# Magnetic hull-cleaning crawler

**Who needs it, and why**
- A young port-services company keeps ships free of early fouling between dockings. Ship owners won't sign until they have seen crawlers at work on their own hulls, and details will change after those first weeks.
- The product is an untethered crawler that clings magnetically to a steel hull, brushes off soft growth and measures plate and paint.

**Work**
- Brush at least 140 m² an hour, before overlap is taken off.
- Run 3 h on a charge, at a mean draw of 130 W.
- Read steel from 6 to 20 mm thick and paint up to 1.5 mm.
- Recharge at a dock with nobody there to plug it in. The on-board supply is 25.2 V nominal.

**Hull**
- Upright sides, in air and under water, wet, with paint up to 1 mm thick.
- Flat plating, and curved plating down to 40 m radius.
- Weld beads up to 3 mm high must not stop it.
- Sea water to 40 m deep (4 bar), IP68.

**Safety**
- It stays on the hull when power fails.
- One stop, within a person's reach, kills all motion.
- It has a point for a safety line that takes 2.4 kN from a caught fall, pulling in line with the machine's middle.

**Size and mass**
- 23 kg at most, for carrying along a quay.
- Within 1.2 m by 0.6 m, and 0.35 m off the hull.

**Volume and maker**
- 30 a year.
- The maker is a small marine robotics firm with the usual suppliers: foundries, welding and sheet-metal shops, machinists, moulders, printing bureaus, rubber and plastics converters, platers, and board assemblers.

## Design

**1. Walk on flat magnets instead of rolling**

Paint of 1 mm is the hard number, because magnetic pull falls steeply with the gap. A 100 mm magnetic wheel has left the plate by another 1 mm only 10 mm from its contact line (10²/100). Tracks carry flat magnets, but drag them sideways over the paint in every turn. I choose two feet with flat magnets that switch on and off. One foot grips, the other lifts, and the body swings half a turn.

**2. A stride of 540 mm**

A foot sweeps a circle of 260 mm radius over its cable tees. Two such circles need 520 mm, so 540 mm lets either foot stand at any angle. The length limit would allow about 680 mm, but the swing torque grows with the stride. With a free foot and hub of about 9.6 kg and a body of 7.3 kg:

- 540 mm: 9.81 × (9.6 × 0.54 + 7.3 × 0.27) = 70 N m
- 680 mm: 88 N m

I design for 72 N m, with the body held out level on an upright hull in air.

**3. Three rocking magnet units on each foot**

Three units at 185 mm radius stand without wobbling, like a tripod. Each rocks ±6° on a radial rod, centred by two springs.

A unit has two cells. In each, a wound AlNiCo rod of 20 mm either helps or cancels two neodymium rods of 15 mm, between mild steel poles. A pulse of 13 A through 315 turns gives 4,095 ampere-turns over a 32 mm rod, or 128 kA/m, about twice AlNiCo's coercivity. Holding takes no current. Electromagnets would drop the machine when the battery fails.

The worst unit carries 72/(3 × 0.185) = 130 N from the swing and about 87 N of weight. At a wet friction of 0.3 that asks for 217/0.3 = 723 N. I estimate 730 N of pull through 1 mm of paint, and the weight, acting about 100 mm off the hull, also peels at the upper units, as the brush springs do towards the raised foot, so the pull is too small.

**4. A swivel drive that fits a low pod**

A 0.25 N m frameless motor drives a 30 to 40 toothed belt, a 100:1 strain wave reducer, then a 22-tooth pinion on a 98-tooth gear. The ratio is 594. At 65% efficiency it gives about 95 N m against 72.

- The reducer sees 72 × 22/98 = 16 N m, and is rated for 24.
- The mesh force is 72/0.098 = 735 N. In the 15 mm wide aluminium gear that is about 56 MPa at the tooth root.
- Motor and reducer stand side by side. End to end they would not fit under a roof 100 mm off the hull.
- A 0.6 N m brake sits on the motor shaft, where the load needs only 72/594 = 0.12 N m.

The hub turns in a four-point bearing of 100 mm bore. A slip ring inside it lets the foot turn endlessly.

**5. A lift that locks itself**

Each end of the body slides 15 mm on two 16 mm posts, 154 mm apart. The posts also carry the swing torque, 72/0.154 = 468 N each. A 0.42 N m motor turns a Tr8 × 2 screw, for 430 N continuous and 1,300 N peak. I estimate 140 to 330 N of need on an upright hull. The screw holds without a brake.

**6. The brush goes inside the magnets**

At the brush's height the magnet units start 136 mm from the foot's axis, which leaves room for a 250 mm ring brush. It floats 4 mm in, to give way to a weld, and 14 mm out, to stay on the hull while the foot is raised 9 mm in a cleaning step. Its spring gives about 47 N with the foot down and 37 N at 9 mm.

A half turn brushes π × 0.54 × 0.25 = 0.42 m². It takes 7.2 s to swing, 1.6 s for the lifts and about 0.5 s for the magnet pulses. That makes 164 m²/h.

**7. Keeping out 4 bar**

- A foot's 3 mm lid spans 111 mm across a pod. Unpropped it would reach 0.75 × 0.4 × 111²/3² = 411 MPa and yield, so 20 struts prop it against the roof. At most 72 mm apart, they bring it down to about 173 MPa. The 2.5 mm roof between them is still to be worked out.
- The chassis is beam and pressure housing in one. Its 4 mm lid spans 84 mm and sees 132 MPa. The 3 mm floor sees at most 0.75 × 0.4 × 84²/3² = 235 MPa, against a yield of about 276.
- Two-lip seals rated for 5 bar close the turning shafts, and O-rings, glands and potting close the rest.
- Ten sacrificial anodes guard the aluminium.

**8. Power, cables and stop**

A bought 438 Wh pack lies in the chassis and charges through a 100 W inductive pickup under the cover. Supply and data reach each foot by one cable between two wet-mate elbows, and the slip ring. From each pod a sealed tee feeds the neighbouring magnet units, with slack for their tilt.

A magnetic key in the cover's flank is stop and main switch. Pull it and the motors die, the brakes close and the magnets stay as they are.

Motors, reducers, bearings, seals, probes, cameras and the computer are bought, because 30 a year doesn't justify developing them.

**Making 30 a year, with changes expected**

- *Housings, chassis, yokes:* milled from 6061, with pocket corners of 6.5 mm or more where they are deep. A casting would need a pattern for each change.
- *Hubs, shafts, reducer housings:* turned, with related bearing and seal seats in one chucking where possible.
- *Lids, clamp rings, cheeks:* laser-cut plate, most of it then drilled or tapped in jigs.
- *Poles:* laser-cut, then milled on the sole, since flatness there is magnetic gap. Nickel plated.
- *Magnet bodies:* printed in PETG, 180 a year. End caps, saddles, brush carriers and handles are printed in PA12.
- *Cover:* vacuum formed in ASA over one raised tool, so its flanks have 3° of draft.

**Assembly and service**

1. Bond the magnet cells on a flat plate, lower the printed body over them, and pot.
2. Build hubs, reducers, drives, brush motors and lift motors on the bench.
3. Fill each foot from its open side, add gear and hub cap, close the lid and test for leaks.
4. Add brush, posts, axles and magnet units.
5. Fill the chassis, bolt on the yokes, slide the feet's posts in, then add brackets, bars, cameras and handles.
6. Close the chassis, add eye arm, floats, cover and safety eye, and splice the magnets' leads.

A brush comes off with three screws. A magnet unit slides off its axle once its two springs, one screw and a cap are out, but its moulded leads must be cut and spliced.

**Check against the brief**

- *140 m²/h:* met, 164 before overlap.
- *Soft growth:* to be tested on fouled plate. If some stays on, the brush's spring or tufts must change.
- *3 h:* met at 130 W with a new pack, 438/130 = 3.4 h, but missed once the pack has lost 11% of its capacity, so it must be replaced when it holds less than 3 × 130 = 390 Wh. The mean draw itself is to be tested.
- *Probes:* met in range, steel 0.5 to 25 mm and paint to 2 mm. Readings on painted steel, and in air with only a wet hull to couple the sound, are to be tested.
- *Dock charging, 25.2 V:* met on the crawler's side; the dock itself is still to be designed. A full charge takes at least 438/100 = 4.4 h.
- *Hold through 1 mm of paint:* missed. When two units stand 30° above the foot's middle, the weight peels 261 × 100/(3 × 185) = 47 N off each. The brush springs take (47 + 37)/3 + 37 × 540 × cos 30°/(1.5 × 185) = 90 N more off the one towards the raised foot. That leaves it 593 N, where it needs 210/0.3 = 700 N. This is the weakest point, and the hold is to be tested, on paint shims, before any unit leaves the shop. The magnet cells must grow to give the reserve usual for a hanging load, also with a unit held off by a bead or by curved plating. Their size has to be worked out, within the room between brush and pods, and it adds mass and swing torque. With (95 − 72)/(9.81 × 0.54) = 4.3 kg more on a foot the swivel drive has no reserve left, and beyond that it must grow too.
- *40 m radius:* to be tested. The feet stay parallel, so the second foot's far magnet starts about (185 + 92) × 540/40,000 = 3.7 mm off, and the frame's play and spring must let it seat. The posts' play gives about 2 × 277 × 0.1/53 = 1 mm. Whether the frame springs the rest has to be worked out, or else the bushes need more play.
- *3 mm welds:* to be tested. Of the 9 mm cleaning lift, about 6 mm remains after pad droop and play, before the frame twists. A foot with one unit on a bead leans, and can bring the other's far magnet 3 × 682/277 = 7.4 mm nearer, so it would scrape. Near welds the lift must use its whole 15 mm, which leaves 12 − 7.4 − 3 = 1.6 mm over a second bead. The brush floats out only 14 mm, so it can then leave the plate, and needs more float to clean there.
- *40 m depth, IP68:* to be tested in a pressure tank.
- *Power failure and stop:* met for motion, by brakes and self-locking screws. The stop key sits on the machine, so higher up the hull or under water it is only in reach by a lanyard. One comes with each crawler, tied to the key, and leads to its attendant. The key comes out sideways and turns with the body, so the lanyard must be tested at every angle of the swing, for freeing the key, for tangling and for getting under a foot. The magnets need no power, but staying on the hull is missed as long as their hold is.
- *Safety line, 2.4 kN:* to be tested. The stay under the eye's arm is 20 mm wide. At 12 mm its bar would see about 155 MPa, and the 5.4 mm beside a bolt hole up to 155 × 12/5.4 = 344 MPa, and yield. At 20 mm the bar sees 155 × 12/20 = 93 MPa, and the 13.4 mm beside a hole at most 155 × 12/13.4 = 139 MPa.
- *23 kg:* missed. I count 26.6 kg, mostly in the feet, and the torque above already includes it. A handle on the bar at each end, with 104 by 40 mm of room for a hand, lets two people share it, about 13 kg each before the magnet cells grow; can the buyer accept that, and what they add?
- *Size:* met, about 1,060 by 520 mm and 325 mm off the hull, over the handles.
- *30 a year:* suits these processes; not costed.

Overhead work in air lies outside the brief. The lift would need about 730 N there, far over its continuous rating.

To the buyer: the model that follows doesn't yet have the larger magnet cells. They must be in, and cells, stay and lanyard tested, before a crawler is released to a ship.

design.py (build123d, millimetres) builds the pieces and their assembly, and ends with product, the parts list, where each made piece names the folder of its shop programs. Its other words: bodies: what moves as one, the first standing still; joins: how the copies of a body hold; joints: a tree, each at 0 in the pose drawn; stops: copies that meet at the end of a range; couples: gears, screws, belts and cables; springs: their two ends; cables: drawn only; order: each copy with the way it comes from, and how far; show: about six seconds of the product at work; stands: false if it is held, hung or bolted down; mounted: what a wall, door or bench holds; yearly: how many are made in a year; spec: the ratings, loads, sizes and flows of such a product; drives: what moves each axis; tools: tool points with their payload. Part 1 of 4:

FILE: design.py
"""Two-footed magnetic hull cleaning crawler, clinging to an upright hull.

Pieces are drawn with z as the height off the hull. A foot has its drive pod along +x;
an end of the body has +y pointing outboard; a magnet unit has +x pointing away from the swivel.
"""
import math
from functools import cache

from build123d import *


# ---------------------------------------------------------------- axes and pose
STRIDE = 540
HANG = 515  # middle of the body above the floor
FOOT_TURN = (107, 176)
END_TURN = (0, 180)
LIFT, SWEEP_LIFT = 15, 9  # the whole stroke, and that of a cleaning step
PAD_TILT = 6
POD_TURNS = (0, 120, 240)
PAD_TURNS = (60, 180, 300)

# ---------------------------------------------------------------- shop standards
PITCH = {3: 0.5, 4: 0.7, 5: 0.8, 6: 1, 8: 1.25, 10: 1}
CLEAR = {3: 3.4, 4: 4.5, 5: 5.5, 6: 6.6, 10: 10.2}
LEAD_IN = 0.3
CORD, GROOVE_W, GROOVE_DEEP, GROOVE_OUT = 2.5, 3.3, 1.95, 0.5  # face seals, squeezed 22%
PORT_RING, PORT_GROOVE = (11, 1.5), 1.15
FLANGE_W, FLANGE_T, FLANGE_SCREW = 9, 5, 5.5
CORNER = 6.5  # inside corners of deep pockets
DOWEL = 4
TIGHT, TIGHTER, SLIDING = 0.006, 0.009, 0.02  # on a shaft: k5 in a bearing, m5 in a motor's bearing, f7 in a hub
BONDED = 0.02  # play of an outer ring that is set in retaining compound
PRESSED = 0.04
NIP = 0.1  # a clamped ring stands so far out of its seat
ANODE, ANODE_THREAD = (18, 14), 7.5  # its screw makes the contact, in a bare thread

# ---------------------------------------------------------------- foot housing
POD_W, POD_END, POD_CORNER, POD_BLEND, POD_EDGE = 116, 230, 24, 160, 8
RIM_Z, POD_TOP, WALL, LID_T, LEDGE = 34, 100, 2.5, 3, 3.5
CEILING, SOLE = POD_TOP - WALL, RIM_Z - LID_T
WELL_D, WELL_DEEP = 74, 1  # ring round the pinion
BOSS_END, BOSS_W, AXLE_Z, AXLE_D = 128, 22, 70, 12
AXLE_SEAT, AXLE_STUD = 16, 12
SPRING_R, SPRING_SIDE, SPRING_D, LUG_W, LUG_END = 112, 40, 12, 16, 133
SPRING_Z, SHELF_Z, SHELF_TOP, STOP_Y = RIM_Z + FLANGE_T - 1, 58, 63, SPRING_SIDE + LUG_W / 2
STOP_Z = AXLE_Z - (AXLE_Z - RIM_Z - FLANGE_T - STOP_Y * math.sin(math.radians(PAD_TILT))) / math.cos(math.radians(PAD_TILT))
TEE_Z, TEE_OUT, TEE_L = 70, 19, 70
RING_STRUT, SHORT_STRUT, LONG_STRUT, STRUT_BOSS = 35, 40, 50, 10  # they prop lid and roof against 4 bar
DECK_Z = RIM_Z + SHORT_STRUT
BOARD_T, BOARD_R, BOARD_L, BOARD_W, BOARD_HOLES = 1.6, 155, 124, 88, (60, 48)
BOARD_Z = RIM_Z + LONG_STRUT + BOARD_T
PROBE_R, FOOT_ANODE_Z = 160, 49

# ---------------------------------------------------------------- swivel
MODULE, GEAR_TEETH, PINION_TEETH, BACKLASH = 2, 98, 22, 0.125
CENTRES = MODULE * (GEAR_TEETH + PINION_TEETH) / 2
GEAR_Z, GEAR_TOP, GEAR_WEB, SPOKE_W = 114, 129, (121, 123), 9
RACE_BORE, RACE_OD, RACE_W, CLAMP_T = 100, 116, 8, 3
RACE_Z = DECK_Z + CLAMP_T
INNER_CLAMP_Z = DECK_Z + 0.5  # it turns clear of the encoder's reader
RING_OD, RING_SCREW_R, INNER_SCREW_R = 123, 64, 45.5
NECK_D, HUB_SEAL, HUB_PILOT, HUB_BOLT_R, HUB_TOP = 60, (60, 80, 8), 30, 22.5, 130.5
HUB_FLOOR, HUB_VAULT, HUB_END, BOLT_SEAT, GEAR_ANODE = 84, 96, GEAR_TOP - 0.5, GEAR_TOP - 6.5, (0, -43)
PLUG_D, PLUG_Z, PLUG_ROOF, PLUG_RING_Z, SLIP_D, SLIP_Z, SLIP_L, SLIP_STUB = 26, 100, 121.5, 122.5, 22, 86, 28, 1.5
READER_TURN, READER_L, READER_T, READER_HOLES, CODE_RING_T = 210, 17, 7, ((63.5, -8), (63.5, 8)), 4

# ---------------------------------------------------------------- swivel drive
REDUCTION, SPLINE_OD, SPLINE_W, SPLINE_SCREW_R, CUP_SCREW_R = 100, 60, 6.5, 27, 9.5  # strain wave set, size 17
SPLINE_Z = 70
CUP_END, CUP_BOSS, WAVE_HUB = SPLINE_Z + 21.4, 3.6, SPLINE_Z - 11.1
REDUCER_Z, REDUCER_OD, REDUCER_SCREW_R, REDUCER_TOP, REDUCER_RING_Z = 67, 74, 33.5, 112, 93
ROLLER_Z, ROLLER, PINION_SEAL, CLIP_SLOT = 94, (25, 41, 8), (25, 47, 7), 1.3
CLIP_Z = ROLLER_Z + ROLLER[2]
PINION_Z, PINION_TOP, PINION_BORE, KEY_W, KEY_L, KEY_Z = 113, 130, 17, 5, 14, 121.5
KEY_FLOOR, KEY_ROOF = PINION_BORE / 2 - 3, PINION_BORE / 2 + 2.3  # DIN 6885
BELT_SPAN, PULLEY_Z, MOTOR_PULLEY, INPUT_PULLEY, FLAT, FLAT_L = 65, 35, 30, 40, 3.5, 8  # GT2
MOTOR_R = CENTRES + BELT_SPAN
BELT_Z, BELT_BACK, IDLER_AT, IDLER_D, IDLER_SLOT, IDLER_Z = PULLEY_Z + 11.5, 0.7, (21, 11.2), 12, 3, PULLEY_Z + 7.5  # the slot takes up 0.8 of belt, either way
CARRIER_Z, CARRIER_TOP, JOURNAL_Z, JOURNAL_TOP = 52, 55, 53, 58
SWIVEL_MOTOR, STATOR_Z = (50, 8, 35, 26, 4, 1.6), 63.5  # outside, stack, gap, bore, end winding, bare rim
MOTOR_FLANGE, MOTOR_SCREW_R, MOTOR_ROOF, BRAKE_Z, BRAKE_SCREW_R, MOTOR_LEAD = 67, 30, 76.5, 82.5, 21, -21

# ---------------------------------------------------------------- brush
BRUSH_D, BRUSH_BORE, BRISTLE, BRUSH_TOP, BRUSH_SCREW_R = 250, 160, 15, 19, 95.5
ARM_Z, ARM_TOP, ARM_W, BRUSH_IN, BRUSH_OUT = 12, 23.5, 7, 4, 14  # the brush gives way to a weld, and follows the hull when the foot lifts
BRUSH_MOTOR, BRUSH_STATOR_Z = (60, 10, 43, 33, 4.5, 1.8), 43.5
NOSE_Z, NOSE_D, BRUSH_SEAL, BRUSH_BEARING_Z, TAIL_Z = 30.5, 30, (12, 22, 6), 37.5, 70
BRUSH_CAP_Z, BRUSH_CAP_TOP, BRUSH_CAP_D, BRUSH_CAP_SCREW_R, BRUSH_CAP_WALL = 62, 64, 77, 35, 1.5
BRUSH_LEAD_TURN, BRUSH_LEAD_Z, BRUSH_NOTCH = 255, 56, 5
PLANET_MODULE, SUN_TEETH, ANNULUS_TEETH, PLANET_Z, PLANET_TOP = 0.4, 28, 140, 61, 66
SUN_D, ANNULUS_D, SUN_Z = PLANET_MODULE * SUN_TEETH, PLANET_MODULE * ANNULUS_TEETH, 55
SUN_SHANK, SLEEVE_TOP, ROTOR_TOP = 11, PLANET_Z - 1, BRUSH_STATOR_Z + BRUSH_MOTOR[1]
SPINDLE_NECK, NECK_SQUARE, STAR_Z, STAR_TOP = 8, 6.5, PLANET_TOP + 0.5, TAIL_Z - 0.5
BASE_SCREW_R, BASE_RING, BRUSH_BODY = 19, 48, 64
SQUARE, SQUARE_Z, END_WASHER, SEAT_Z, SEAT_T, WELL_Z, BRUSH_SPRING_D = 8, 7, 2.5, ARM_TOP + BRUSH_IN, 2.5, 7, 36
DOG_R, DOG_D, DOG_L = 66, 7.1, 25  # three pins turn the brush, so that it slides freely under torque
WIRE, BRUSH_WIRE = 1.6, 2

# ---------------------------------------------------------------- magnet unit
PAD_R, PAD_W, PAD_L, RIBS, RIB_PITCH, RIB_T = 185, 98, 142, 6, 16.5, 4.5
RIB_X = [(k - (RIBS - 1) / 2) * RIB_PITCH for k in range(RIBS)]
SKIRT_Z, FLOOR_Z, FLOOR_TOP, SHOULDER_Z, SKIN = 1.5, 23, 24.5, 48, 2
# A unit has two cells, with like poles side by side. In each, a wound AlNiCo rod helps or cancels two neodymium rods of the same flux.
POLE_L, POLE_H, POLE_T, POLE_SHOULDER, POLE_END, POLE_CROWN, POLE_PLAY, GRIP_T = 80, 19, 6, 48, 9, 23, 0.6, 0.25
ROD_L, ROD_SEAT, ROD_PLAY, CORE_D, CORE_Z, COIL_D, COIL_L, NEO_D, NEO_Y, NEO_Z = 32, 0.8, 0.2, 20, 17.5, 30, 30, 15, 22, 10
CELL_X, CELL_GAP = 21.5, ROD_L - 2 * ROD_SEAT
POLE_X = [cell * CELL_X + side * (CELL_GAP + POLE_T) / 2 for cell in (-1, 1) for side in (-1, 1)]
POT_L, VAULT_D = 2 * POLE_X[-1] + POLE_T + 2 * POLE_PLAY, COIL_D + 2
POT_W, COLLAR_D, COLLAR_Y, LEAD_D, LEAD_Z, LEAD_HOLE, CAP_LEAD, LEAD_SLOPE = 62, 8, 52, 6, 18.6, 6.6, (101, 24), 27
TIE_Y, TIE_Z, TIE_D, TIE_HOLE, GRIP_Y, GRIP_SCREW_L, GRIP_BITE, SADDLE = 35.5, 7, 4, 4.1, 63, 20, 0.6, (9, 10, 7)
GRIPPED_Z = LEAD_Z - (LEAD_HOLE - LEAD_D) / 2  # the saddle presses the lead to the duct's floor, and squeezes it a tenth
GRIP_SCREW_Z = LEAD_Z + SADDLE[2] + GRIP_SCREW_L
GRIP_TOP = GRIP_SCREW_Z - 1.2  # the screw's head stays clear, so that its tip clamps
NOSE_TOP, CAP_KNEE, CAP_SCREW, LUG_T = 8.5, 28, (11, 79), 6
FLANK_SCREW = (63, 14)  # along and up
TONGUE, TONGUE_X = (7, 12, 9), PAD_W / 2 - SKIN
NOSE_PLAN = ((47, 82), (17, 106))  # half width and length, at shoulder and tip
CAP_PLAN, CAP_CROWN = ((43, 80), (15, 103)), ((41, 74), (7, 97))
AXLE_END, AXLE_CAP_D, SLEEVE_D = 239, 22, 14

# ---------------------------------------------------------------- lift, bracket and bar
POST_X, POST_D, BLOCK_W, BLOCK_SCREW, BLOCK_T = 77, 16, 16, 40, 8
YOKE_Z, YOKE_TOP, YOKE_W, YOKE_BACK, YOKE_PLATE, YOKE_WALL, YOKE_FLANGE, EYE_D = 160, 196, 86, -62, 5, 6, 8, 26
BLOCK_TOP = YOKE_Z - 1 - LIFT
GUIDE_TOP, POST_PLAY, SPIGOT_D, SPIGOT_L = 211, 0.1, 10, 5
YOKE_BOLTS, YOKE_DOWELS = [(x, z) for x in (-26, 26) for z in (166, 185)], ((-12, 176), (12, 176))
HUB_CAP_W, HUB_CAP_T, HUB_CAP_SCREWS, TOWER_D, TOWER_TOP, TUNNEL_TOP = 66, 5, 48, 30, 167, 145
SCREW_TIP, SCREW_END, NUT_SCREW_R = 159, 188, 8
LIFT_MOTOR, LIFT_STATOR_Z, LIFT_PIN = (50, 14, 35, 26, 4, 1.6), 205.5, (3, 24)
LIFT_STATOR_TOP, LIFT_PIN_Z = LIFT_STATOR_Z + LIFT_MOTOR[1], LIFT_STATOR_Z + LIFT_MOTOR[1] / 2
LIFT_SEAL, LIFT_NOSE, LIFT_NOSE_Z, THRUST, THRUST_Z, THRUST_BOSS = (8, 22, 6), 28, 190, (8, 22, 7), (197, 220), 27
CAN_D, CAN_FLOOR, CAN_TOP, CAN_SCREWS, CAN_LUG, CAN_SPIGOT, CAN_RING, LIFT_CAP_TOP = 55, 198, 228.5, 43, 8, 4, (47.5, 1.5), 231
LIFT_LEAD_D, LIFT_LEAD_Z, LEAD_WELL, LEAD_WELL_END, LEAD_BOSS = 5, 205, 8, 35, 13
CHEEK_T, BRACKET_BACK, HORN_TOP = 5, -45, 288
BRACKET_Z, BAR_Z, BAR_TOP = 235, 241, 247
CHEEK_BOLTS, DECK_BOLTS = ((-38, 185), (-21, 185)), ((-34, 238), (4, 238))
BAR_L, BAR_W, BAR_SCREW, LAMP_SCREWS = 358, 25, 31, (77, 152)
HANDLE_X, HANDLE_LEG, HANDLE_GRIP, HANDLE_Z, HANDLE_TOP, HANDLE_SEAT = 62, 20, 18, 314, 325, 10  # a hand fits in over the camera
CAMERA, CAMERA_Y, CAMERA_SCREW, CAMERA_HOLE = (52, 25, 18), -26, 21, (-36, -26)

# ---------------------------------------------------------------- body
CHASSIS_W, CHASSIS_L, CHASSIS_Z, CHASSIS_TOP, CHASSIS_WALL, CHASSIS_CORNER = 90, STRIDE + 2 * YOKE_BACK, 156, 230, 3, 11.5
END_WALL, END_WALL_TOP, PORT_Z, PORT_X, SIDE_PORT = 14, 191, 214, (-23, 23), 172
TRAY_Z, TRAY_L, TRAY_T, TRAY_SCREWS = 202, 268, 2, (77, 246)
LID_TOP, COVER_POST = CHASSIS_TOP + 4, 10
LID_PORTS = (-5, -165)  # charge coil, aerial
SWITCH_PORT, CHASSIS_ANODE_Z = (-150, 185), 175
BATTERY, MAIN_BOARD, MAIN_Y, MAIN_HOLES, COMPUTER_Y, COMPUTER_HOLES = (76, 238, 41), (76, 130), 85, (68, 84), -80, (49, 58)
SPACER = 5
MAIN_Z = TRAY_Z + 6
CONTROLLER, CONTROLLER_Y = (40, 32, 10), 160
COVER_W, COVER_L, COVER_CORNER, COVER_EDGE, COVER_SCREWS = 388, 452, 64, 5, (166, 424)
COVER_VENT = (105, -101)
COVER_Z, COVER_T, COVER_DRAFT, NOTCH_W, NOTCH_TOP = 154, 1.9, 3, 124, 224
COVER_TOP = LID_TOP + COVER_POST + COVER_T
FLOAT, FLOAT_Y = (142, 80, 58), 5
FLOATS = [(side * (CHASSIS_W + FLOAT[0]) / 2, FLOAT_Y) for side in (-1, 1)]
EYE_X, EYE_Y, EYE_Z, EYE_T, EYE_BASE, EYE_BOLTS, EYE_RING, EYE_HOLE = -192, -52, 215, 10, 6, 54, (-204, -64), 9
ARM_ROOT, ARM_TIP, ARM_SPREAD, ARM_LUG, STAY_Z, STAY_T, STAY_W = -CHASSIS_W / 2 - 0.5, EYE_X + SPACER, 52, 17, 169, 12, 20
ARM_BOLTS = [(-CHASSIS_W / 2 - FLANGE_W, EYE_Y + y) for y in (-ARM_SPREAD, ARM_SPREAD)]
STAY_FOOT, STAY_HEAD = (-CHASSIS_W / 2 - 8, EYE_Y), (ARM_TIP + 8, EYE_Y)
SWITCH_AT, SWITCH_DROP, SWITCH, ANGLE, ANGLE_SCREWS, KEY_HOLE = (-168, -104), 18, (24, 9), (20, 28, 30, 2), ((11, -8), (11, 8)), 36

# Sockets on the two boards, in each board's own plane
MAGNET_SOCKETS = {"hub": (-52, 13), "servo": (-52, -13), "steel": (-52, 33), "paint": (-52, -33), "own tee": (30, 0), "drive tee": (0, 34), "servo tee": (0, -34)}
SOCKET_PEGS, STRUT_HOLE = ((-2.3, -8), (-2.3, 8)), 4.3  # pegs of a Mega-Fit header, 2 x 2
MAIN_SOCKETS = {"battery": (-25, 1), "lift A": (-8, 1), "lamps A": (4.5, 1), "hub A": (21, 1),
                "hub B": (-22, -1), "lift B": (-1, -1), "lamps B": (11, -1), "computer": (20.2, -1), "key": (29.5, -1)}  # across, and which end

UP = (Align.CENTER, Align.CENTER, Align.MIN)
OUTWARD = (Align.MIN, Align.CENTER)


# ================================================================ features that many pieces share
def level(z):
    return Plane.XY.offset(z)


def polar(r, degrees):
    return r * math.cos(math.radians(degrees)), r * math.sin(math.radians(degrees))


def circle_of(r, count, start=0):
    return [polar(r, start + k * 360 / count) for k in range(count)]


def four(across, along, y=0):
    return [(i * across / 2, y + j * along / 2) for j in (1, -1) for i in (-1, 1)]


def turns(angles):
    return [Rot(0, 0, a) for a in angles]


def post(d, z0, z1, mode=Mode.ADD):
    with Locations((0, 0, min(z0, z1))):
        Cylinder(d / 2, abs(z1 - z0), align=UP, mode=mode)


def bore(d, z0, z1):
    post(d, z0, z1, Mode.SUBTRACT)


def tapped(d, mouth, end):
    """A blind thread, with two pitches of core hole under it."""
    bore(d, mouth, end)
    bore(d - PITCH[d], end, end + math.copysign(2 * PITCH[d], end - mouth))


def reamed(d, depth):
    """A blind seat under z = 0, which ends in the drill's point."""
    with BuildPart(mode=Mode.PRIVATE) as drill:
        with BuildSketch(Plane.XZ):
            Polygon((0, 0), (0, -depth - 0.3 * d), (d / 2, -depth), (d / 2, 0), align=None)
        revolve(axis=Axis.Z)
    add(drill.part, mode=Mode.SUBTRACT)


def sunk(d, depth):
    """Clearance hole and seat of an ISO 10642 head."""
    CounterSinkHole(CLEAR[d] / 2, 1.12 * d, depth, 90)


def half_section(start, outside, inside=()):
    """Half section of a turned piece from its steps (diameter, up to z), with a lead-in on every outer corner."""
    def chain(steps):
        floors = [start, *(z for _, z in steps)]
        return [Vector(d / 2, z) for (d, top), low in zip(steps, floors) for z in (low, top)]

    ring = chain(outside) + chain(inside or [(0, outside[-1][1])])[::-1]
    points = []
    for before, here, after in zip(ring[-1:] + ring, ring, ring[1:] + ring):
        back, on = before - here, after - here
        broken = here.X > 0 and on.cross(back).Z > 0 and min(back.length, on.length) > 2.5 * LEAD_IN
        points += [here + back.normalized() * LEAD_IN, here + on.normalized() * LEAD_IN] if broken else [here]
    with BuildSketch(Plane.XZ) as section:
        Polygon(*points, align=None)
    return section.sketch


def kinks(sketch):
    """The corners of a sketch at which its edges aren't tangent."""
    edges = sketch.edges()
    found = []
    for vertex in sketch.vertices():
        ways = [e.tangent_at(t) for e in edges for t in (0, 1) if (e.position_at(t) - Vector(vertex)).length < 1e-4]
        if abs(ways[0].dot(ways[-1])) < 0.999:
            found.append(vertex)
    return found


def blended(sketch, radius):
    """A plan without holes, with its inside corners rounded; with a negative radius, its outside corners."""
    return Sketch([Face(face.outer_wire().offset_2d(radius).offset_2d(-radius)) for face in sketch.faces()])


def toothed(teeth):
    """Outline of a 20 degree involute spur gear with a tooth on +x."""
    pitch_r = MODULE * teeth / 2
    base, root, tip = pitch_r * math.cos(math.radians(20)), pitch_r - 1.25 * MODULE, pitch_r + MODULE

    def unrolled(r):
        angle = math.acos(min(base / r, 1))
        return math.tan(angle) - angle

    def flank(r, middle, side):
        return polar(r, middle + side * math.degrees((math.pi * MODULE / 2 - BACKLASH) / (2 * pitch_r) + unrolled(pitch_r) - unrolled(r)))

    low = max(base, root)
    with BuildSketch() as outline:
        edges = []
        for k in range(teeth):
            middle = k * 360 / teeth
            for side in (-1, 1):
                edges.append(Edge.make_three_point_arc(*(flank(r, middle, side) for r in (low, (low + tip) / 2, tip))))
                if low > root:
                    edges.append(Edge.make_line(flank(root, middle, side), flank(low, middle, side)))
            edges.append(Edge.make_three_point_arc(flank(tip, middle, -1), polar(tip, middle), flank(tip, middle, 1)))
            edges.append(Edge.make_line(flank(root, middle, 1), flank(root, middle + 360 / teeth, -1)))
        add(Face(Wire(edges)))
    return outline.sketch


@cache
def foot_plan(grow=0):
    """Three pods that run into each other, grown from the outside of the wall."""
    with BuildSketch() as plan:
        with Locations(*turns(POD_TURNS)):
            Rectangle(POD_END + grow, POD_W + 2 * grow, align=OUTWARD)
        fillet([v for v in plan.vertices() if Vector(v).length > POD_END + grow], POD_CORNER + grow)
        fillet([v for v in plan.vertices() if Vector(v).length < POD_W], POD_BLEND - grow)
    return plan.sketch


@cache
def chassis_plan(grow=0):
    with BuildSketch() as plan:
        RectangleRounded(CHASSIS_W + 2 * grow, CHASSIS_L + 2 * grow, CHASSIS_CORNER + grow)
    return plan.sketch


def groove_plan(plan):
    with BuildSketch() as groove:
        add(plan(GROOVE_OUT + GROOVE_W / 2))
        add(plan(GROOVE_OUT - GROOVE_W / 2), mode=Mode.SUBTRACT)
    return groove.sketch


def layer(sketch, z0, z1, mode=Mode.ADD):
    extrude(Pos(0, 0, z0) * sketch, amount=z1 - z0, dir=(0, 0, 1), mode=mode)


BLEND_R = (POD_W / 2 + POD_BLEND) / math.sin(math.radians(60))  # swivel axis to the centre of a blend
BLEND_SCREW = Vector(polar(BLEND_R, 60)) + Vector(polar(POD_BLEND - FLANGE_SCREW, 250))
BUTTRESS = BLEND_R - math.sqrt((POD_BLEND - FLANGE_W) ** 2 - (BOSS_W / 2) ** 2)  # the flat under an axle's boss
HALF_POD_SCREWS = [(POD_END + FLANGE_SCREW, 28), (195, POD_W / 2 + FLANGE_SCREW), (135, POD_W / 2 + FLANGE_SCREW), (BLEND_SCREW.X, BLEND_SCREW.Y)]
FOOT_SCREWS = [tuple(Vector(x, side * y).rotate(Axis.Z, a))[:2] for a in POD_TURNS for side in (-1, 1) for x, y in HALF_POD_SCREWS]
CHASSIS_SCREWS = [p for k in range(4) for p in four(CHASSIS_W + 2 * FLANGE_SCREW, 52 + 104 * k)] + four(44, CHASSIS_L + 2 * FLANGE_SCREW)
DRIVE_STRUTS = [(CENTRES + x, y) for x, y in four(72, 56)]
MOTOR_STRUTS = [(MOTOR_R + 16, y) for y in (-35, 35)]
REDUCER_SCREWS = [(CENTRES + x, y) for x, y in circle_of(REDUCER_SCREW_R, 6, 30)]
MOTOR_SCREWS = circle_of(MOTOR_SCREW_R, 4, 45)
BRUSH_CAP_SCREWS = circle_of(BRUSH_CAP_SCREW_R, 4, 15)
HUB_DOWEL = polar(HUB_BOLT_R + 3, 22.5)
ALONG_X, ALONG_Y = Rot(0, 90, 0), Rot(-90, 0, 0)
FLIP = Rot(180, 0, 0)


# ================================================================ foot
def foot_bays(grow):
    """The room inside the housing, between bearing ring, ribs and strut bosses"""
    with BuildSketch() as bays:
        add(foot_plan(grow))
        Circle(RING_OD / 2, mode=Mode.SUBTRACT)
        with Locations(*turns(PAD_TURNS)):
            Rectangle(BOSS_END, STRUT_BOSS, align=OUTWARD, mode=Mode.SUBTRACT)
        with Locations(*circle_of(RING_SCREW_R, 3)):
            Circle(STRUT_BOSS / 2, mode=Mode.SUBTRACT)
    return blended(bays, -CORNER)


def make_foot_housing():
    with BuildSketch() as flange:
        add(foot_plan(FLANGE_W))
        with Locations(*turns(PAD_TURNS)), Locations((LUG_END - 1.5 * LUG_W, -SPRING_SIDE), (LUG_END - 1.5 * LUG_W, SPRING_SIDE)):
            SlotOverall(3 * LUG_W, LUG_W)  # spring seat and tilt stop
    with BuildSketch() as bosses:
        add(foot_plan())
        with Locations(*turns(PAD_TURNS)):
            Rectangle(BOSS_END, BOSS_W, align=OUTWARD)
    with BuildSketch() as buttresses:
        add(foot_plan())
        with Locations(*turns(PAD_TURNS)):
            Rectangle(BUTTRESS, BOSS_W, align=OUTWARD)
    with BuildSketch() as seat:
        with Locations((CENTRES, 0)):
            Circle(REDUCER_OD / 2)
        for spot in DRIVE_STRUTS[:2]:
            SlotCenterPoint((CENTRES, 0), spot, STRUT_BOSS - 1)
    with BuildPart() as housing:
        layer(foot_plan(), RIM_Z, POD_TOP)
        fillet(housing.edges().group_by(Axis.Z)[-1], POD_EDGE)
        layer(blended(flange, CORNER), RIM_Z, RIM_Z + FLANGE_T)
        layer(blended(bosses, CORNER), AXLE_Z - BOSS_W / 2, AXLE_Z + BOSS_W / 2)
        layer(blended(buttresses, CORNER), RIM_Z, AXLE_Z)
        layer(foot_plan(-WALL), RIM_Z, RACE_Z + NIP, Mode.SUBTRACT)
        layer(foot_bays(-WALL), RACE_Z, CEILING - LEDGE, Mode.SUBTRACT)
        layer(foot_bays(-WALL - LEDGE), RACE_Z, CEILING, Mode.SUBTRACT)
        layer(groove_plan(foot_plan), RIM_Z, RIM_Z + GROOVE_DEEP, Mode.SUBTRACT)
        # hub bearing, and the DIN 3760 seal above it
        bore(RACE_OD, RACE_Z, RACE_Z + RACE_W)
        bore(RACE_OD - 4, RACE_Z, CEILING)
        post(HUB_SEAL[1] + 6, POD_TOP - HUB_SEAL[2] - 1.5, CEILING)
        bore(HUB_SEAL[1], POD_TOP - HUB_SEAL[2], POD_TOP)
        bore(NECK_D + 6, RACE_Z, POD_TOP)
        with Locations(*circle_of(RING_SCREW_R, 6)):
            tapped(4, RACE_Z, RACE_Z + 8)
        # reducer seat
        layer(blended(seat, CORNER), DECK_Z, CEILING)
        with Locations((CENTRES, 0)):
            bore(SPLINE_OD, DECK_Z, POD_TOP)
            bore(WELL_D, POD_TOP - WELL_DEEP, POD_TOP)
        mouths = ((RACE_OD, RACE_Z + NIP), (SPLINE_OD, DECK_Z), (HUB_SEAL[1], POD_TOP))
        chamfer([e for e in housing.edges().filter_by(GeomType.CIRCLE) if (round(2 * e.radius, 2), round(e.arc_center.Z, 2)) in mouths], 0.5)
        with Locations(*REDUCER_SCREWS):
            tapped(3, DECK_Z, DECK_Z + 9)
        with Locations(*DRIVE_STRUTS):
            tapped(4, DECK_Z, DECK_Z + 9.5)
        with Locations(*turns(POD_TURNS[1:])), Locations((BOARD_R, 0)), Locations(*four(*BOARD_HOLES)):
            post(STRUT_BOSS, BOARD_Z, CEILING)
            tapped(4, BOARD_Z, BOARD_Z + 8)
        with Locations(*MOTOR_STRUTS):
            post(STRUT_BOSS - 1, RIM_Z + LONG_STRUT, CEILING)
            tapped(4, RIM_Z + LONG_STRUT, BOARD_Z + 8)
        with Locations(*FOOT_SCREWS):
            bore(3, RIM_Z, RIM_Z + FLANGE_T)
        with Locations(*turns(POD_TURNS)), Locations(Pos(POD_END, 0, TEE_Z) * ALONG_X):
            bore(CLEAR[10], -WALL, 0)
        with Locations(*turns(PAD_TURNS)):
            with Locations((SPRING_R, -SPRING_SIDE), (SPRING_R, SPRING_SIDE)):
                bore(SPRING_D + 0.5, SPRING_Z, RIM_Z + FLANGE_T)
            with Locations(Pos(BOSS_END, 0, AXLE_Z) * ALONG_X):
                reamed(AXLE_D, AXLE_SEAT + 1)
                tapped(8, 0, -AXLE_SEAT - AXLE_STUD - 5)
            with Locations(Pos(BUTTRESS, 0, FOOT_ANODE_Z) * ALONG_X):
                tapped(4, 0, -ANODE_THREAD)
    return housing.part


def make_foot_lid():
    with BuildPart() as lid:
        with BuildSketch(level(SOLE)):
            add(foot_plan(FLANGE_W))
            Circle(NOSE_D / 2 + 0.1, mode=Mode.SUBTRACT)
            with Locations(*FOOT_SCREWS):
                Circle(CLEAR[3] / 2, mode=Mode.SUBTRACT)
            with Locations(*(polar(PROBE_R, a) for a in POD_TURNS[1:])):
                Circle(CLEAR[10] / 2, mode=Mode.SUBTRACT)
        extrude(amount=LID_T)
        with Locations(*(Pos(x, y, SOLE) * FLIP for x, y in circle_of(BASE_SCREW_R, 4))):
            sunk(3, LID_T)
    return lid.part


def make_lid_spider():  # spreads the ring struts' push over the middle of the lid
    with BuildPart() as spider:
        with BuildSketch(level(RIM_Z)) as plan:
            Circle(BRUSH_BODY / 2 + 9)
            with Locations(*turns(POD_TURNS)):
                SlotOverall(2 * RING_SCREW_R + 11, 14)
            fillet(kinks(plan), CORNER)
            Circle(BRUSH_BODY / 2 + 0.25, mode=Mode.SUBTRACT)
        extrude(amount=SHORT_STRUT - RING_STRUT)
    return spider.part


def make_hub():
    with BuildPart() as hub:
        revolve(half_section(RACE_Z + NIP, [(RACE_BORE, RACE_Z + RACE_W), (RACE_BORE + 4, HUB_FLOOR + 4), (NECK_D, GEAR_Z), (HUB_PILOT - 0.04, HUB_END)],
                             [(82, HUB_FLOOR), (50, HUB_VAULT), (PLUG_D, HUB_END)]), Axis.Z)
        with Locations((0, 0, HUB_END - 1.5)):  # lead-in for the plug's O-ring
            Cone(PLUG_D / 2, PLUG_D / 2 + 0.7, 1.5, align=UP, mode=Mode.SUBTRACT)
        with Locations(*circle_of(HUB_BOLT_R, 8)):
            tapped(6, GEAR_Z, GEAR_Z - 13)
        with Locations(HUB_DOWEL):
            bore(DOWEL, GEAR_Z, GEAR_Z - 6)
        with Locations(*circle_of(INNER_SCREW_R, 6)):
            bore(3, RACE_Z, HUB_FLOOR + 4)
    return hub.part


def make_hub_plug():
    """Elbow and slip ring are tightened and wired in it on the bench. It seals at any angle, and the hub cap keeps it down"""
    with BuildPart() as plug:
        revolve(half_section(PLUG_Z, [(PLUG_D - 0.05, PLUG_RING_Z), (PLUG_D - 4, PLUG_RING_Z + GROOVE_W), (PLUG_D - 0.05, HUB_END), (HUB_PILOT - 0.1, HUB_TOP)],
                             [(SLIP_D + 0.1, SLIP_Z + SLIP_L), (SLIP_D - 3, PLUG_ROOF), (10, HUB_TOP)]), Axis.Z)
    return plug.part


def make_inner_clamp():
    with BuildPart() as clamp:
        post(RACE_BORE + 5, INNER_CLAMP_Z, RACE_Z)
        bore(81, DECK_Z, RACE_Z)
        with Locations(*circle_of(INNER_SCREW_R, 6)):
            bore(CLEAR[3], DECK_Z, RACE_Z)
    return clamp.part


def make_outer_clamp():
    with BuildPart() as clamp:
        with BuildSketch(level(DECK_Z)) as plan:
            Circle(RING_OD / 2 + 1.5)
            with Locations(*circle_of(RING_SCREW_R, 6)):
                Circle(5.5)
            with Locations(Rot(0, 0, READER_TURN)), Locations(*READER_HOLES):
                Circle(4)
            fillet(kinks(plan), 3)
            Circle(RACE_OD / 2 - 2.5, mode=Mode.SUBTRACT)
        extrude(amount=CLAMP_T)
        with Locations(*circle_of(RING_SCREW_R, 6)):
            bore(CLEAR[4], DECK_Z, RACE_Z)
        with Locations(Rot(0, 0, READER_TURN)), Locations(*READER_HOLES):
            bore(3, DECK_Z, RACE_Z)
    return clamp.part


def make_gear_blank(outside=MODULE * (GEAR_TEETH + 2)):
    with BuildPart() as blank:
        post(outside, GEAR_Z, GEAR_TOP)
        bore(HUB_PILOT, GEAR_Z, GEAR_TOP)
        chamfer(blank.edges().filter_by(GeomType.CIRCLE).group_by(SortBy.RADIUS)[0], LEAD_IN)
    return blank.part


def make_gear():
    with BuildPart() as gear:
        layer(toothed(GEAR_TEETH), GEAR_Z, GEAR_TOP)
        bore(NECK_D, GEAR_Z, GEAR_TOP)
        add(make_gear_blank(NECK_D))
        with BuildSketch(level(GEAR_WEB[1])) as pockets:
            Circle(82)
            Rectangle(2 * POST_X - EYE_D - 6, 200, mode=Mode.INTERSECT)
            Circle(43, mode=Mode.SUBTRACT)
            with Locations(*turns(range(0, 180, 45))):
                Rectangle(200, SPOKE_W, mode=Mode.SUBTRACT)
            fillet(kinks(pockets), 4.5)
        extrude(amount=GEAR_TOP - GEAR_WEB[1], mode=Mode.SUBTRACT)
        with BuildSketch(level(GEAR_Z)):  # relief under the spokes
            Circle(90.5)
            Circle(NECK_D / 2 + 1, mode=Mode.SUBTRACT)
        extrude(amount=GEAR_WEB[0] - GEAR_Z, mode=Mode.SUBTRACT)
        with Locations(*circle_of(HUB_BOLT_R, 8)):
            bore(CLEAR[6], GEAR_Z, GEAR_TOP)
            bore(11, BOLT_SEAT, GEAR_TOP)
        with Locations(HUB_DOWEL):
            bore(DOWEL + 0.1, GEAR_Z, GEAR_TOP)
        with Locations(*four(HUB_CAP_SCREWS, HUB_CAP_SCREWS), GEAR_ANODE):
            bore(4, GEAR_Z, GEAR_TOP)
        with Locations((-POST_X, 0), (POST_X, 0)):  # seats of the lift posts
            bore(SPIGOT_D, GEAR_Z, GEAR_TOP)
        with Locations(*four(2 * POST_X, 2 * BLOCK_SCREW)):
            bore(5, GEAR_Z, GEAR_TOP)
        with Locations(*(polar(87, a + b) for a in (90, 270) for b in (-30, 0, 30))):  # vents in the rim
            bore(3.5, GEAR_Z, GEAR_TOP)
    return gear.part


def make_pinion():
    with BuildPart() as pinion:
        layer(toothed(PINION_TEETH), PINION_Z, PINION_TOP)
        with BuildSketch(level(PINION_Z)):
            Circle(PINION_BORE / 2)
            Rectangle(KEY_ROOF, KEY_W, align=OUTWARD)
        extrude(amount=PINION_TOP - PINION_Z, mode=Mode.SUBTRACT)
    return pinion.part


def make_pinion_shaft():
    end = PINION_TOP - 0.2
    with BuildPart() as shaft:
        revolve(half_section(CUP_END - 3, [(11 - SLIDING, CUP_END), (28, ROLLER_Z), (ROLLER[0] + TIGHT, CLIP_Z), (23.9, CLIP_Z + CLIP_SLOT), (ROLLER[0], PINION_Z),
                                           (PINION_BORE - SLIDING, end)]), Axis.Z)
        bore(9 + BONDED, CUP_END - 3, CUP_END + 1)  # pilot bearing 684
        bore(7, CUP_END, CUP_END + 2)
        tapped(5, end, end - 11)
        with Locations(*circle_of(CUP_SCREW_R, 6)):
            tapped(3, CUP_END, CUP_END + 7.5)
        with BuildSketch(Plane.YZ.offset(KEY_FLOOR)), Locations((0, KEY_Z)):
            SlotOverall(KEY_L, KEY_W, rotation=90)
        extrude(amount=KEY_W, mode=Mode.SUBTRACT)
    return shaft.part


def make_reducer_housing():
    with BuildPart() as housing:
        revolve(half_section(REDUCER_Z,
                             [(REDUCER_OD, DECK_Z), (SPLINE_OD - 0.05, REDUCER_RING_Z), (56, REDUCER_RING_Z + GROOVE_W), (SPLINE_OD - 0.05, REDUCER_TOP)],
                             [(SPLINE_OD, SPLINE_Z), (45, ROLLER_Z - 1.5), (38, ROLLER_Z), (ROLLER[1] + BONDED, CLIP_Z), (43, CLIP_Z + CLIP_SLOT),
                              (ROLLER[1] + BONDED, REDUCER_TOP - PINION_SEAL[2]), (PINION_SEAL[1], REDUCER_TOP)]), Axis.Z)
        with Locations(*circle_of(SPLINE_SCREW_R, 12, 15)):
            tapped(3, SPLINE_Z, SPLINE_Z + 6.5)
        with Locations(*circle_of(REDUCER_SCREW_R, 6, 30)):
            bore(CLEAR[3], REDUCER_Z, DECK_Z)
    return housing.part


def shaft_flat(z0, z1):
    with Locations((FLAT, 0, z0)):
        Box(2, 8, z1 - z0, align=(*OUTWARD, Align.MIN), mode=Mode.SUBTRACT)


def make_input_shaft():
    with BuildPart() as shaft:
        revolve(half_section(PULLEY_Z, [(8 - SLIDING, CARRIER_Z), (8 + TIGHT, JOURNAL_TOP), (10, WAVE_HUB), (8 - SLIDING, SPLINE_Z), (7.4, SPLINE_Z + 1), (8 - SLIDING, SPLINE_Z + 3),
                                        (5.6, CUP_END - 3), (4 + TIGHT, CUP_END + 1)]), Axis.Z)
        shaft_flat(PULLEY_Z, PULLEY_Z + FLAT_L)
    return shaft.part


def make_motor_shaft():
    end = BRAKE_Z + 12.5
    with BuildPart() as shaft:
        revolve(half_section(PULLEY_Z, [(8 - SLIDING, CARRIER_Z), (8 + TIGHTER, JOURNAL_TOP), (10, STATOR_Z - 1), (28, STATOR_Z), (SWIVEL_MOTOR[3] - 0.04, STATOR_Z + SWIVEL_MOTOR[1]),
                                        (10, MOTOR_ROOF), (8 + TIGHTER, BRAKE_Z), (8 - SLIDING, end)]), Axis.Z)
        shaft_flat(PULLEY_Z, PULLEY_Z + FLAT_L)
        shaft_flat(BRAKE_Z, end)
    return shaft.part


def make_motor_housing():
    with BuildPart() as housing:
        revolve(half_section(CARRIER_TOP, [(MOTOR_FLANGE, CARRIER_TOP + 5), (54, BRAKE_Z)],
                             [(SWIVEL_MOTOR[0] + 0.05, STATOR_Z + SWIVEL_MOTOR[1]), (48.4, MOTOR_ROOF), (16 + BONDED, MOTOR_ROOF + 5), (13, BRAKE_Z)]), Axis.Z)
        with Locations(*MOTOR_SCREWS):
            bore(3, CARRIER_TOP, CARRIER_TOP + 5)
        with Locations(*circle_of(BRAKE_SCREW_R, 3)):
            bore(3, MOTOR_ROOF, BRAKE_Z)
    return housing.part


def make_drive_carrier():
    with BuildPart() as carrier:
        with BuildSketch(level(CARRIER_Z)) as plan:
            with Locations((CENTRES, 0)):
                Circle(REDUCER_OD / 2 + 1.5)
            with Locations((MOTOR_R, 0)):
                Circle(MOTOR_FLANGE / 2)
            fillet(kinks(plan), CORNER)
        extrude(amount=CARRIER_TOP - CARRIER_Z)
        with Locations(*REDUCER_SCREWS):
            post(8.5, CARRIER_TOP, REDUCER_Z)
            bore(CLEAR[3], CARRIER_Z, REDUCER_Z)
        with Locations((CENTRES, 0)):  # the posts centre on the circular spline
            bore(SPLINE_OD + 0.02, SPLINE_Z - SPLINE_W - 0.5, REDUCER_Z)
        with BuildSketch(level(CARRIER_Z)), Locations((CENTRES, 0)), Locations(IDLER_AT):
            SlotCenterToCenter(IDLER_SLOT, CLEAR[3], rotation=90)
        extrude(amount=CARRIER_TOP - CARRIER_Z, mode=Mode.SUBTRACT)
        with Locations((MOTOR_R, 0)):
            post(SWIVEL_MOTOR[0], CARRIER_TOP, CARRIER_TOP + 1)
            with Locations(*MOTOR_SCREWS):
                bore(CLEAR[3], CARRIER_Z, CARRIER_TOP)
            with Locations((0, MOTOR_LEAD)):
                bore(6, CARRIER_Z, JOURNAL_TOP)
        with Locations((CENTRES, 0), (MOTOR_R, 0)):
            post(22, CARRIER_TOP, JOURNAL_TOP)
            bore(16 + BONDED, JOURNAL_Z, JOURNAL_TOP)
            bore(13, CARRIER_Z, JOURNAL_TOP)
        chamfer(carrier.edges().filter_by(GeomType.CIRCLE).filter_by(lambda e: abs(e.radius - 8) < BONDED).group_by(Axis.Z)[-1], LEAD_IN)
    return carrier.part


# ================================================================ brush
def make_brush_housing():
    lower = BRUSH_BEARING_Z
    with BuildPart() as housing:
        revolve(half_section(NOSE_Z, [(NOSE_D, RIM_Z), (BRUSH_BODY, BRUSH_CAP_Z - 5), (BRUSH_CAP_D, BRUSH_CAP_Z)],
                             [(BRUSH_SEAL[1], NOSE_Z + BRUSH_SEAL[2]), (18, lower), (21 + BONDED, lower + 5), (58, BRUSH_STATOR_Z), (BRUSH_MOTOR[0] + 0.05, BRUSH_CAP_Z)]), Axis.Z)
        with BuildSketch(level(lower + 0.5)):  # room for the end winding
            Circle(29)
            Circle(22, mode=Mode.SUBTRACT)
        extrude(amount=4.5, mode=Mode.SUBTRACT)
        with BuildSketch(level(RIM_Z)):
            Circle((BASE_RING + CORD + GROOVE_W) / 2)
            Circle((BASE_RING + CORD - GROOVE_W) / 2, mode=Mode.SUBTRACT)
        extrude(amount=GROOVE_DEEP, mode=Mode.SUBTRACT)
        with Locations(*circle_of(BASE_SCREW_R, 4)):
            tapped(3, RIM_Z, RIM_Z + 6.3)
        with Locations(*BRUSH_CAP_SCREWS):
            bore(3, BRUSH_CAP_Z - 5, BRUSH_CAP_Z)
        with BuildSketch(level(BRUSH_LEAD_Z - BRUSH_NOTCH / 2)), Locations(Rot(0, 0, BRUSH_LEAD_TURN)):  # the motor's leads drop into this notch with the stator
            Rectangle(BRUSH_CAP_D, BRUSH_NOTCH, align=OUTWARD)
        extrude(amount=BRUSH_CAP_Z - BRUSH_LEAD_Z + BRUSH_NOTCH / 2, mode=Mode.SUBTRACT)
    return housing.part


def make_brush_cap():  # holds the planetary's annulus and the spindle's tail bearing
    top = TAIL_Z + 4 + BRUSH_CAP_WALL
    with BuildPart() as cap:
        revolve(half_section(BRUSH_CAP_Z, [(BRUSH_CAP_D, BRUSH_CAP_TOP), (BRUSH_MOTOR[0] + 2 * BRUSH_CAP_WALL, TAIL_Z + BRUSH_CAP_WALL), (14, top)],
                             [(BRUSH_MOTOR[0] + BONDED, PLANET_TOP), (58, TAIL_Z), (9 + BONDED, TAIL_Z + 4), (7.5, top)]), Axis.Z)
        with Locations(*BRUSH_CAP_SCREWS):
            bore(CLEAR[3], BRUSH_CAP_Z, BRUSH_CAP_TOP)
    return cap.part


def make_brush_spindle():
    with BuildPart() as spindle:
        revolve(half_section(SQUARE_Z, [(12 - SLIDING, BRUSH_BEARING_Z), (12 + TIGHT, BRUSH_BEARING_Z + 5), (14.5, BRUSH_STATOR_Z), (12 + TIGHT, ROTOR_TOP),
                                        (SPINDLE_NECK, STAR_TOP), (5.4, TAIL_Z), (4 + TIGHT, TAIL_Z + 4)]), Axis.Z)
        for across, z0, z1 in ((SQUARE, SQUARE_Z, SEAT_Z + SEAT_T), (NECK_SQUARE, STAR_Z, STAR_TOP)):
            with BuildSketch(level(z0)):
                Circle(across)
                Rectangle(across, across, mode=Mode.SUBTRACT)
            extrude(amount=z1 - z0, mode=Mode.SUBTRACT)
        tapped(4, SQUARE_Z, SQUARE_Z + 9)
    return spindle.part


def make_rotor_sleeve():  # runs on the spindle, and carries the motor's magnets and the sun gear
    with BuildPart() as sleeve:
        revolve(half_section(BRUSH_STATOR_Z, [(BRUSH_MOTOR[3] - 0.04, ROTOR_TOP), (36, ROTOR_TOP + 2.5), (20, SLEEVE_TOP)],
                             [(21 + BONDED, ROTOR_TOP), (18, ROTOR_TOP + 1), (SUN_SHANK, SLEEVE_TOP)]), Axis.Z)
    return sleeve.part


def make_spring_seat():
    with BuildPart() as seat:
        with BuildSketch(level(SEAT_Z)) as plan:
            Circle(BRUSH_SPRING_D / 2 + 1)
            with PolarLocations(DOG_R / 2, 3):
                SlotCenterToCenter(DOG_R, 16)
            fillet(kinks(plan), 3)
            Rectangle(SQUARE + 0.2, SQUARE + 0.2, mode=Mode.SUBTRACT)
        extrude(amount=SEAT_T)
        with Locations(*circle_of(DOG_R, 3)):
            bore(DOG_D, SEAT_Z, SEAT_Z + SEAT_T)
    return seat.part


def make_brush_carrier():
    with BuildPart() as carrier:
        with BuildSketch(level(BRUSH_TOP)):
            with Locations(*turns(POD_TURNS)):
                Rectangle(BRUSH_D - 10, ARM_W)
            with Locations(*circle_of(BRUSH_SCREW_R, 3)):
                Circle(5.5)
        extrude(amount=ARM_TOP - BRUSH_TOP)
        with BuildSketch(level(ARM_Z)):
            with Locations(*turns(POD_TURNS)):
                Rectangle(BRUSH_BORE - 2, ARM_W)
            with Locations(*circle_of(DOG_R, 3)):
                Circle(DOG_D / 2 + 4)
        extrude(amount=ARM_TOP - ARM_Z)
        with BuildSketch(level(BRISTLE + 1)):  # pilot for the brush
            Circle(BRUSH_BORE / 2 - 0.3)
            Circle(BRUSH_BORE / 2 - 3, mode=Mode.SUBTRACT)
        extrude(amount=ARM_TOP - BRISTLE - 1)
        post(BRUSH_SPRING_D + 7, WELL_Z - 2.5, ARM_TOP)
        bore(BRUSH_SPRING_D + 2, WELL_Z, ARM_TOP)
        post(20, WELL_Z, ARM_TOP)
        bore(14, 0, SQUARE_Z + BRUSH_OUT)
        Box(SQUARE + 0.5, SQUARE + 0.5, 2 * ARM_TOP, mode=Mode.SUBTRACT)
        with Locations(*circle_of(BRUSH_SCREW_R, 3)):
            bore(4, BRUSH_TOP, ARM_TOP)
        with Locations(*circle_of(DOG_R, 3)):
            bore(DOG_D + 0.8, ARM_Z, ARM_TOP)
    return carrier.part


def make_brush_spring():
    return make_ring(BRUSH_SPRING_D - 2 * BRUSH_WIRE, BRUSH_SPRING_D, SEAT_Z - WELL_Z)


# ================================================================ magnet unit
FLANK_SCREWS = [Pos(PAD_W / 2, end * FLANK_SCREW[0], FLANK_SCREW[1]) * ALONG_X for end in (1, -1)]


def prow(plan, inset=0):
    """Outline of a plough-shaped end, from the end wall of the magnet body."""
    (wide, shoulder), (narrow, tip) = plan
    half = [(wide - inset, PAD_L / 2 - inset), (wide - inset, shoulder - inset / 2), (narrow - inset / 2, tip - inset)]
    with BuildSketch() as outline:
        Polygon(*half, *((-x, y) for x, y in half[::-1]), align=None)
        fillet(outline.vertices().sort_by(Axis.Y)[2:], 4)
    return outline.sketch


def pole_side(wider=0, lower=0):
    half = [(POLE_L / 2 + wider, GRIP_T - lower), (POLE_L / 2 + wider, GRIP_T + POLE_END + wider), (POLE_SHOULDER / 2, GRIP_T + POLE_H + wider)]
    with BuildSketch(Plane.YZ) as side:
        Polygon(*half, *((-y, z) for y, z in half[::-1]), align=None)
        with Locations((0, CORE_Z)):
            Circle(POLE_CROWN / 2)
    return side.sketch

def cell_room(wall=0):  # what is potted, with a vault over the coils
    with BuildPart(mode=Mode.PRIVATE) as room:
        with Locations((0, 0, SKIRT_Z)):
            Box(POT_L + 2 * wall, POT_W + 2 * wall, FLOOR_Z - SKIRT_Z, align=UP)
        with Locations(Pos(0, 0, CORE_Z) * ALONG_X):
            Cylinder(VAULT_D / 2 + wall, POT_L + 2 * wall, 180, rotation=(0, 0, 90), align=(Align.CENTER, Align.MIN, Align.CENTER))
    return room.part


def make_magnet_body():
    half, inner, seat = PAD_L / 2, PAD_W - 2 * SKIN, SPRING_R - PAD_R
    with BuildSketch(Plane.YZ) as rib:
        Polygon((-half, FLOOR_Z), (half, FLOOR_Z), (half, SHOULDER_Z), (0, AXLE_Z + 13), (-half, SHOULDER_Z), align=None)
        fillet(rib.vertices().sort_by(Axis.Y)[-1], 12)
        with BuildSketch(mode=Mode.SUBTRACT) as windows:
            Polygon((5, FLOOR_TOP + 3), (56, FLOOR_TOP + 3), (56, 46), (15, 66), (5, 57), align=None)
            fillet(windows.vertices(), 4)
            mirror(about=Plane.YZ)
    with BuildPart() as body:
        with Locations((0, 0, SKIRT_Z)):
            Box(PAD_W, PAD_L, FLOOR_TOP - SKIRT_Z, align=UP)
            Box(inner, PAD_L - 2 * SKIN, FLOOR_Z - SKIRT_Z, align=UP, mode=Mode.SUBTRACT)
            Box(inner, POT_W + 2 * SKIN, FLOOR_Z - SKIRT_Z, align=UP)
        add(cell_room(SKIN))
        for x in RIB_X:
            extrude(Pos(x, 0, 0) * rib.sketch, amount=RIB_T / 2, both=True)
        add(cell_room(), mode=Mode.SUBTRACT)
        for end in turns((0, 180)):
            layer(end * prow(NOSE_PLAN), NOSE_TOP - SKIN, NOSE_TOP)
        with Locations(*turns((0, 180))):
            with Locations((0, half - SKIN / 2, FLOOR_Z)):
                Box(RIB_X[-1] * 2 + RIB_T, SKIN, SHOULDER_Z - FLOOR_Z, align=UP)
            with Locations((0, TIE_Y, SKIRT_Z)):  # spacers between the poles
                Box(inner, 8.5, TIE_Z - SKIRT_Z, align=UP)
            with Locations(Pos(0, TIE_Y, TIE_Z) * ALONG_X):
                post(8.5, -inner / 2, inner / 2)
            with Locations((0, (POT_W / 2 + half) / 2, SKIRT_Z)):  # the lead's duct and clamp
                Box(11, half - POT_W / 2, FLOOR_Z - SKIRT_Z, align=UP)
            with Locations((0, GRIP_Y)):
                with Locations((0, 0, SKIRT_Z)):
                    Box(RIB_PITCH - RIB_T + 0.5, SADDLE[1] + 2 * SKIN, GRIP_TOP - SKIRT_Z, align=UP)
                with Locations((0, SADDLE[1] / 2, LEAD_Z)):  # the saddle slides in from the end
                    Box(SADDLE[0] + 0.5, 2 * SADDLE[1], SADDLE[2] + 1, align=UP, mode=Mode.SUBTRACT)
                bore(CLEAR[5], LEAD_Z, GRIP_TOP)
                bore(6, GRIP_TOP - 7, GRIP_TOP)
            with Locations(Pos(0, TIE_Y, TIE_Z) * ALONG_X):
                bore(TIE_D + 0.3, -PAD_W / 2, PAD_W / 2)
            with Locations(*((side * (TONGUE_X - TONGUE[0] / 2 - 0.25), half, FLANK_SCREW[1]) for side in (-1, 1))):  # for the end cap's tongues
                Box(TONGUE[0] + 0.5, 3 * SKIN, TONGUE[2] + 0.8, mode=Mode.SUBTRACT)
            with Locations(Pos(0, 0, LEAD_Z) * ALONG_Y):
                bore(LEAD_HOLE, 0, half)
                bore(COLLAR_D, 0, COLLAR_Y)
            with Locations((-CAP_SCREW[0], CAP_SCREW[1]), CAP_SCREW):
                with Locations((0, -2, SHOULDER_Z - SKIN - LUG_T)):
                    Box(9, 13, LUG_T, align=UP)
                bore(4, SHOULDER_Z - SKIN - LUG_T, SHOULDER_Z)
        with Locations(*FLANK_SCREWS):
            bore(CLEAR[3], 0, -SKIN)
        for x in POLE_X:
            extrude(Pos(x, 0, 0) * pole_side(wider=0.4), amount=POLE_T / 2 + POLE_PLAY, both=True, mode=Mode.SUBTRACT)
        # two arms rest on the springs, and the corbels under them stop on the housing's lugs
        with BuildSketch(level(SHELF_Z)), Locations((seat, -SPRING_SIDE), (seat, SPRING_SIDE)):
            Circle(LUG_W / 2)
            Rectangle(RIB_X[0] - seat, LUG_W, align=OUTWARD)
        extrude(amount=SHELF_TOP - SHELF_Z)
        with BuildSketch(Plane.XZ.offset(-STOP_Y), Plane.XZ.offset(STOP_Y - RIB_T)):
            Polygon((seat + 8, STOP_Z), (-PAD_W / 2, STOP_Z), (-PAD_W / 2, FLOOR_TOP), (RIB_X[2], FLOOR_TOP), (RIB_X[0], SHELF_TOP), (seat + 8, SHELF_TOP), align=None)
        extrude(amount=RIB_T)
        with Locations((RIB_X[0], 0, SHOULDER_Z)):
            Box(RIB_T, 2 * STOP_Y, SHELF_TOP - SHOULDER_Z, align=UP)
            Box(RIB_T, 52, 20, align=UP)
        with Locations((seat, -SPRING_SIDE), (seat, SPRING_SIDE)):
            post(SPRING_D - 4, SHELF_Z - 3, SHELF_Z)
        with Locations(Pos(0, 0, AXLE_Z) * ALONG_X):
            bore(AXLE_D + 0.3, -PAD_W / 2, PAD_W / 2)
    with BuildPart() as lengthwise:  # its length along x, as it lies on the printer's bed
        add(body.part, rotation=(0, 0, 90))
    return lengthwise.part


def make_end_cap():  # it slides on along the lead, under the heads of its two screws
    with BuildPart() as cap:
        for inset, mode in ((0, Mode.ADD), (SKIN, Mode.SUBTRACT)):
            floors = ((NOSE_TOP, CAP_PLAN), (CAP_KNEE, CAP_PLAN), (SHOULDER_Z - inset, CAP_CROWN))
            loft([Pos(0, 0, z) * prow(plan, inset) for z, plan in floors], ruled=True, mode=mode)
        with BuildSketch(level(SHOULDER_Z)):
            for x in (-CAP_SCREW[0], CAP_SCREW[0]):
                SlotCenterPoint((x, PAD_L / 2), (x, CAP_SCREW[1]), CLEAR[3])
        extrude(amount=-SKIN, mode=Mode.SUBTRACT)
        for side in (-1, 1):  # tongues inside the body's flanks
            with Locations((side * (TONGUE_X - TONGUE[0] / 2), PAD_L / 2 - TONGUE[1] / 2, FLANK_SCREW[1])):
                Box(*TONGUE)
            with Locations((side * (CAP_PLAN[0][0] - SKIN), PAD_L / 2, FLANK_SCREW[1])):
                Box(SKIN, TONGUE[1], TONGUE[2])
            with Locations(Pos(side * TONGUE_X, *FLANK_SCREW) * Rot(0, side * 90, 0)):
                bore(4, 0, -TONGUE[0])
        with Locations(Pos(0, *CAP_LEAD) * Rot(LEAD_SLOPE, 0, 0) * ALONG_Y):
            bore(LEAD_HOLE + 0.6, -8, 8)
    return cap.part


def make_cable_saddle():  # its feet stop on the body, so that the screw can't crush the lead
    with BuildPart() as saddle:
        Box(*SADDLE, align=UP)
        with Locations(Pos(0, 0, GRIPPED_Z - LEAD_Z - GRIP_BITE - (LEAD_HOLE - LEAD_D) / 2) * ALONG_Y):
            bore(LEAD_HOLE, -SADDLE[1], SADDLE[1])
        chamfer(saddle.edges().filter_by(GeomType.CIRCLE), LEAD_IN)
    return saddle.part


def make_pole_blank(allowance=0):
    with BuildPart() as blank:
        extrude(pole_side(lower=allowance), amount=POLE_T / 2, both=True)
    return blank.part


def make_pole():
    with BuildPart() as pole:
        add(make_pole_blank())
        for y, z, d in ((0, CORE_Z, CORE_D), (-NEO_Y, NEO_Z, NEO_D), (NEO_Y, NEO_Z, NEO_D)):  # seats of the rods
            with Locations(Pos(POLE_T / 2, y, z) * ALONG_X):
                bore(d + ROD_PLAY, 0, -ROD_SEAT)
        with Locations(*(Pos(0, y, TIE_Z) * ALONG_X for y in (-TIE_Y, TIE_Y))):
            bore(TIE_HOLE, -POLE_T, POLE_T)
    return pole.part


def make_friction_pad():
    with BuildPart() as pad:
        with BuildSketch() as ladder:
            with Locations(*((x, 0) for x in POLE_X)):
                Rectangle(POLE_T + 1, POLE_L)
            with Locations((0, -TIE_Y), (0, 0), (0, TIE_Y)):
                Rectangle(2 * POLE_X[-1], 4)
            fillet(ladder.vertices(), 1)
        extrude(amount=GRIP_T)
    return pad.part


def make_axle():
    rib = PAD_R + RIB_X[0] - RIB_T / 2 - 0.25
    seat = BOSS_END - AXLE_SEAT
    with BuildPart() as axle:  # z runs out from the swivel axis
        revolve(half_section(seat - AXLE_STUD - 3, [(8, seat - 3), (6.2, seat), (AXLE_D - 0.03, BOSS_END), (SLEEVE_D, rib), (AXLE_D, AXLE_END)]), Axis.Z)
        tapped(6, AXLE_END, AXLE_END - 10)
        bore(5, AXLE_END, PAD_R)  # lightening
        with Locations(Pos(0, 0, (BOSS_END + rib) / 2) * ALONG_Y):  # for a pin spanner
            bore(3, -SLEEVE_D, SLEEVE_D)
    return axle.part


def make_axle_cap():
    top = AXLE_END + 3
    with BuildPart() as cap:
        revolve(half_section(PAD_R + RIB_X[-1] + RIB_T / 2 + 0.25, [(SLEEVE_D + 1, AXLE_END - 1), (AXLE_CAP_D, top)], [(AXLE_D + 0.1, AXLE_END), (CLEAR[6], top)]), Axis.Z)
    return cap.part


def make_pad_spring():
    return make_ring(SPRING_D - 2 * WIRE, SPRING_D, SHELF_Z - SPRING_Z)
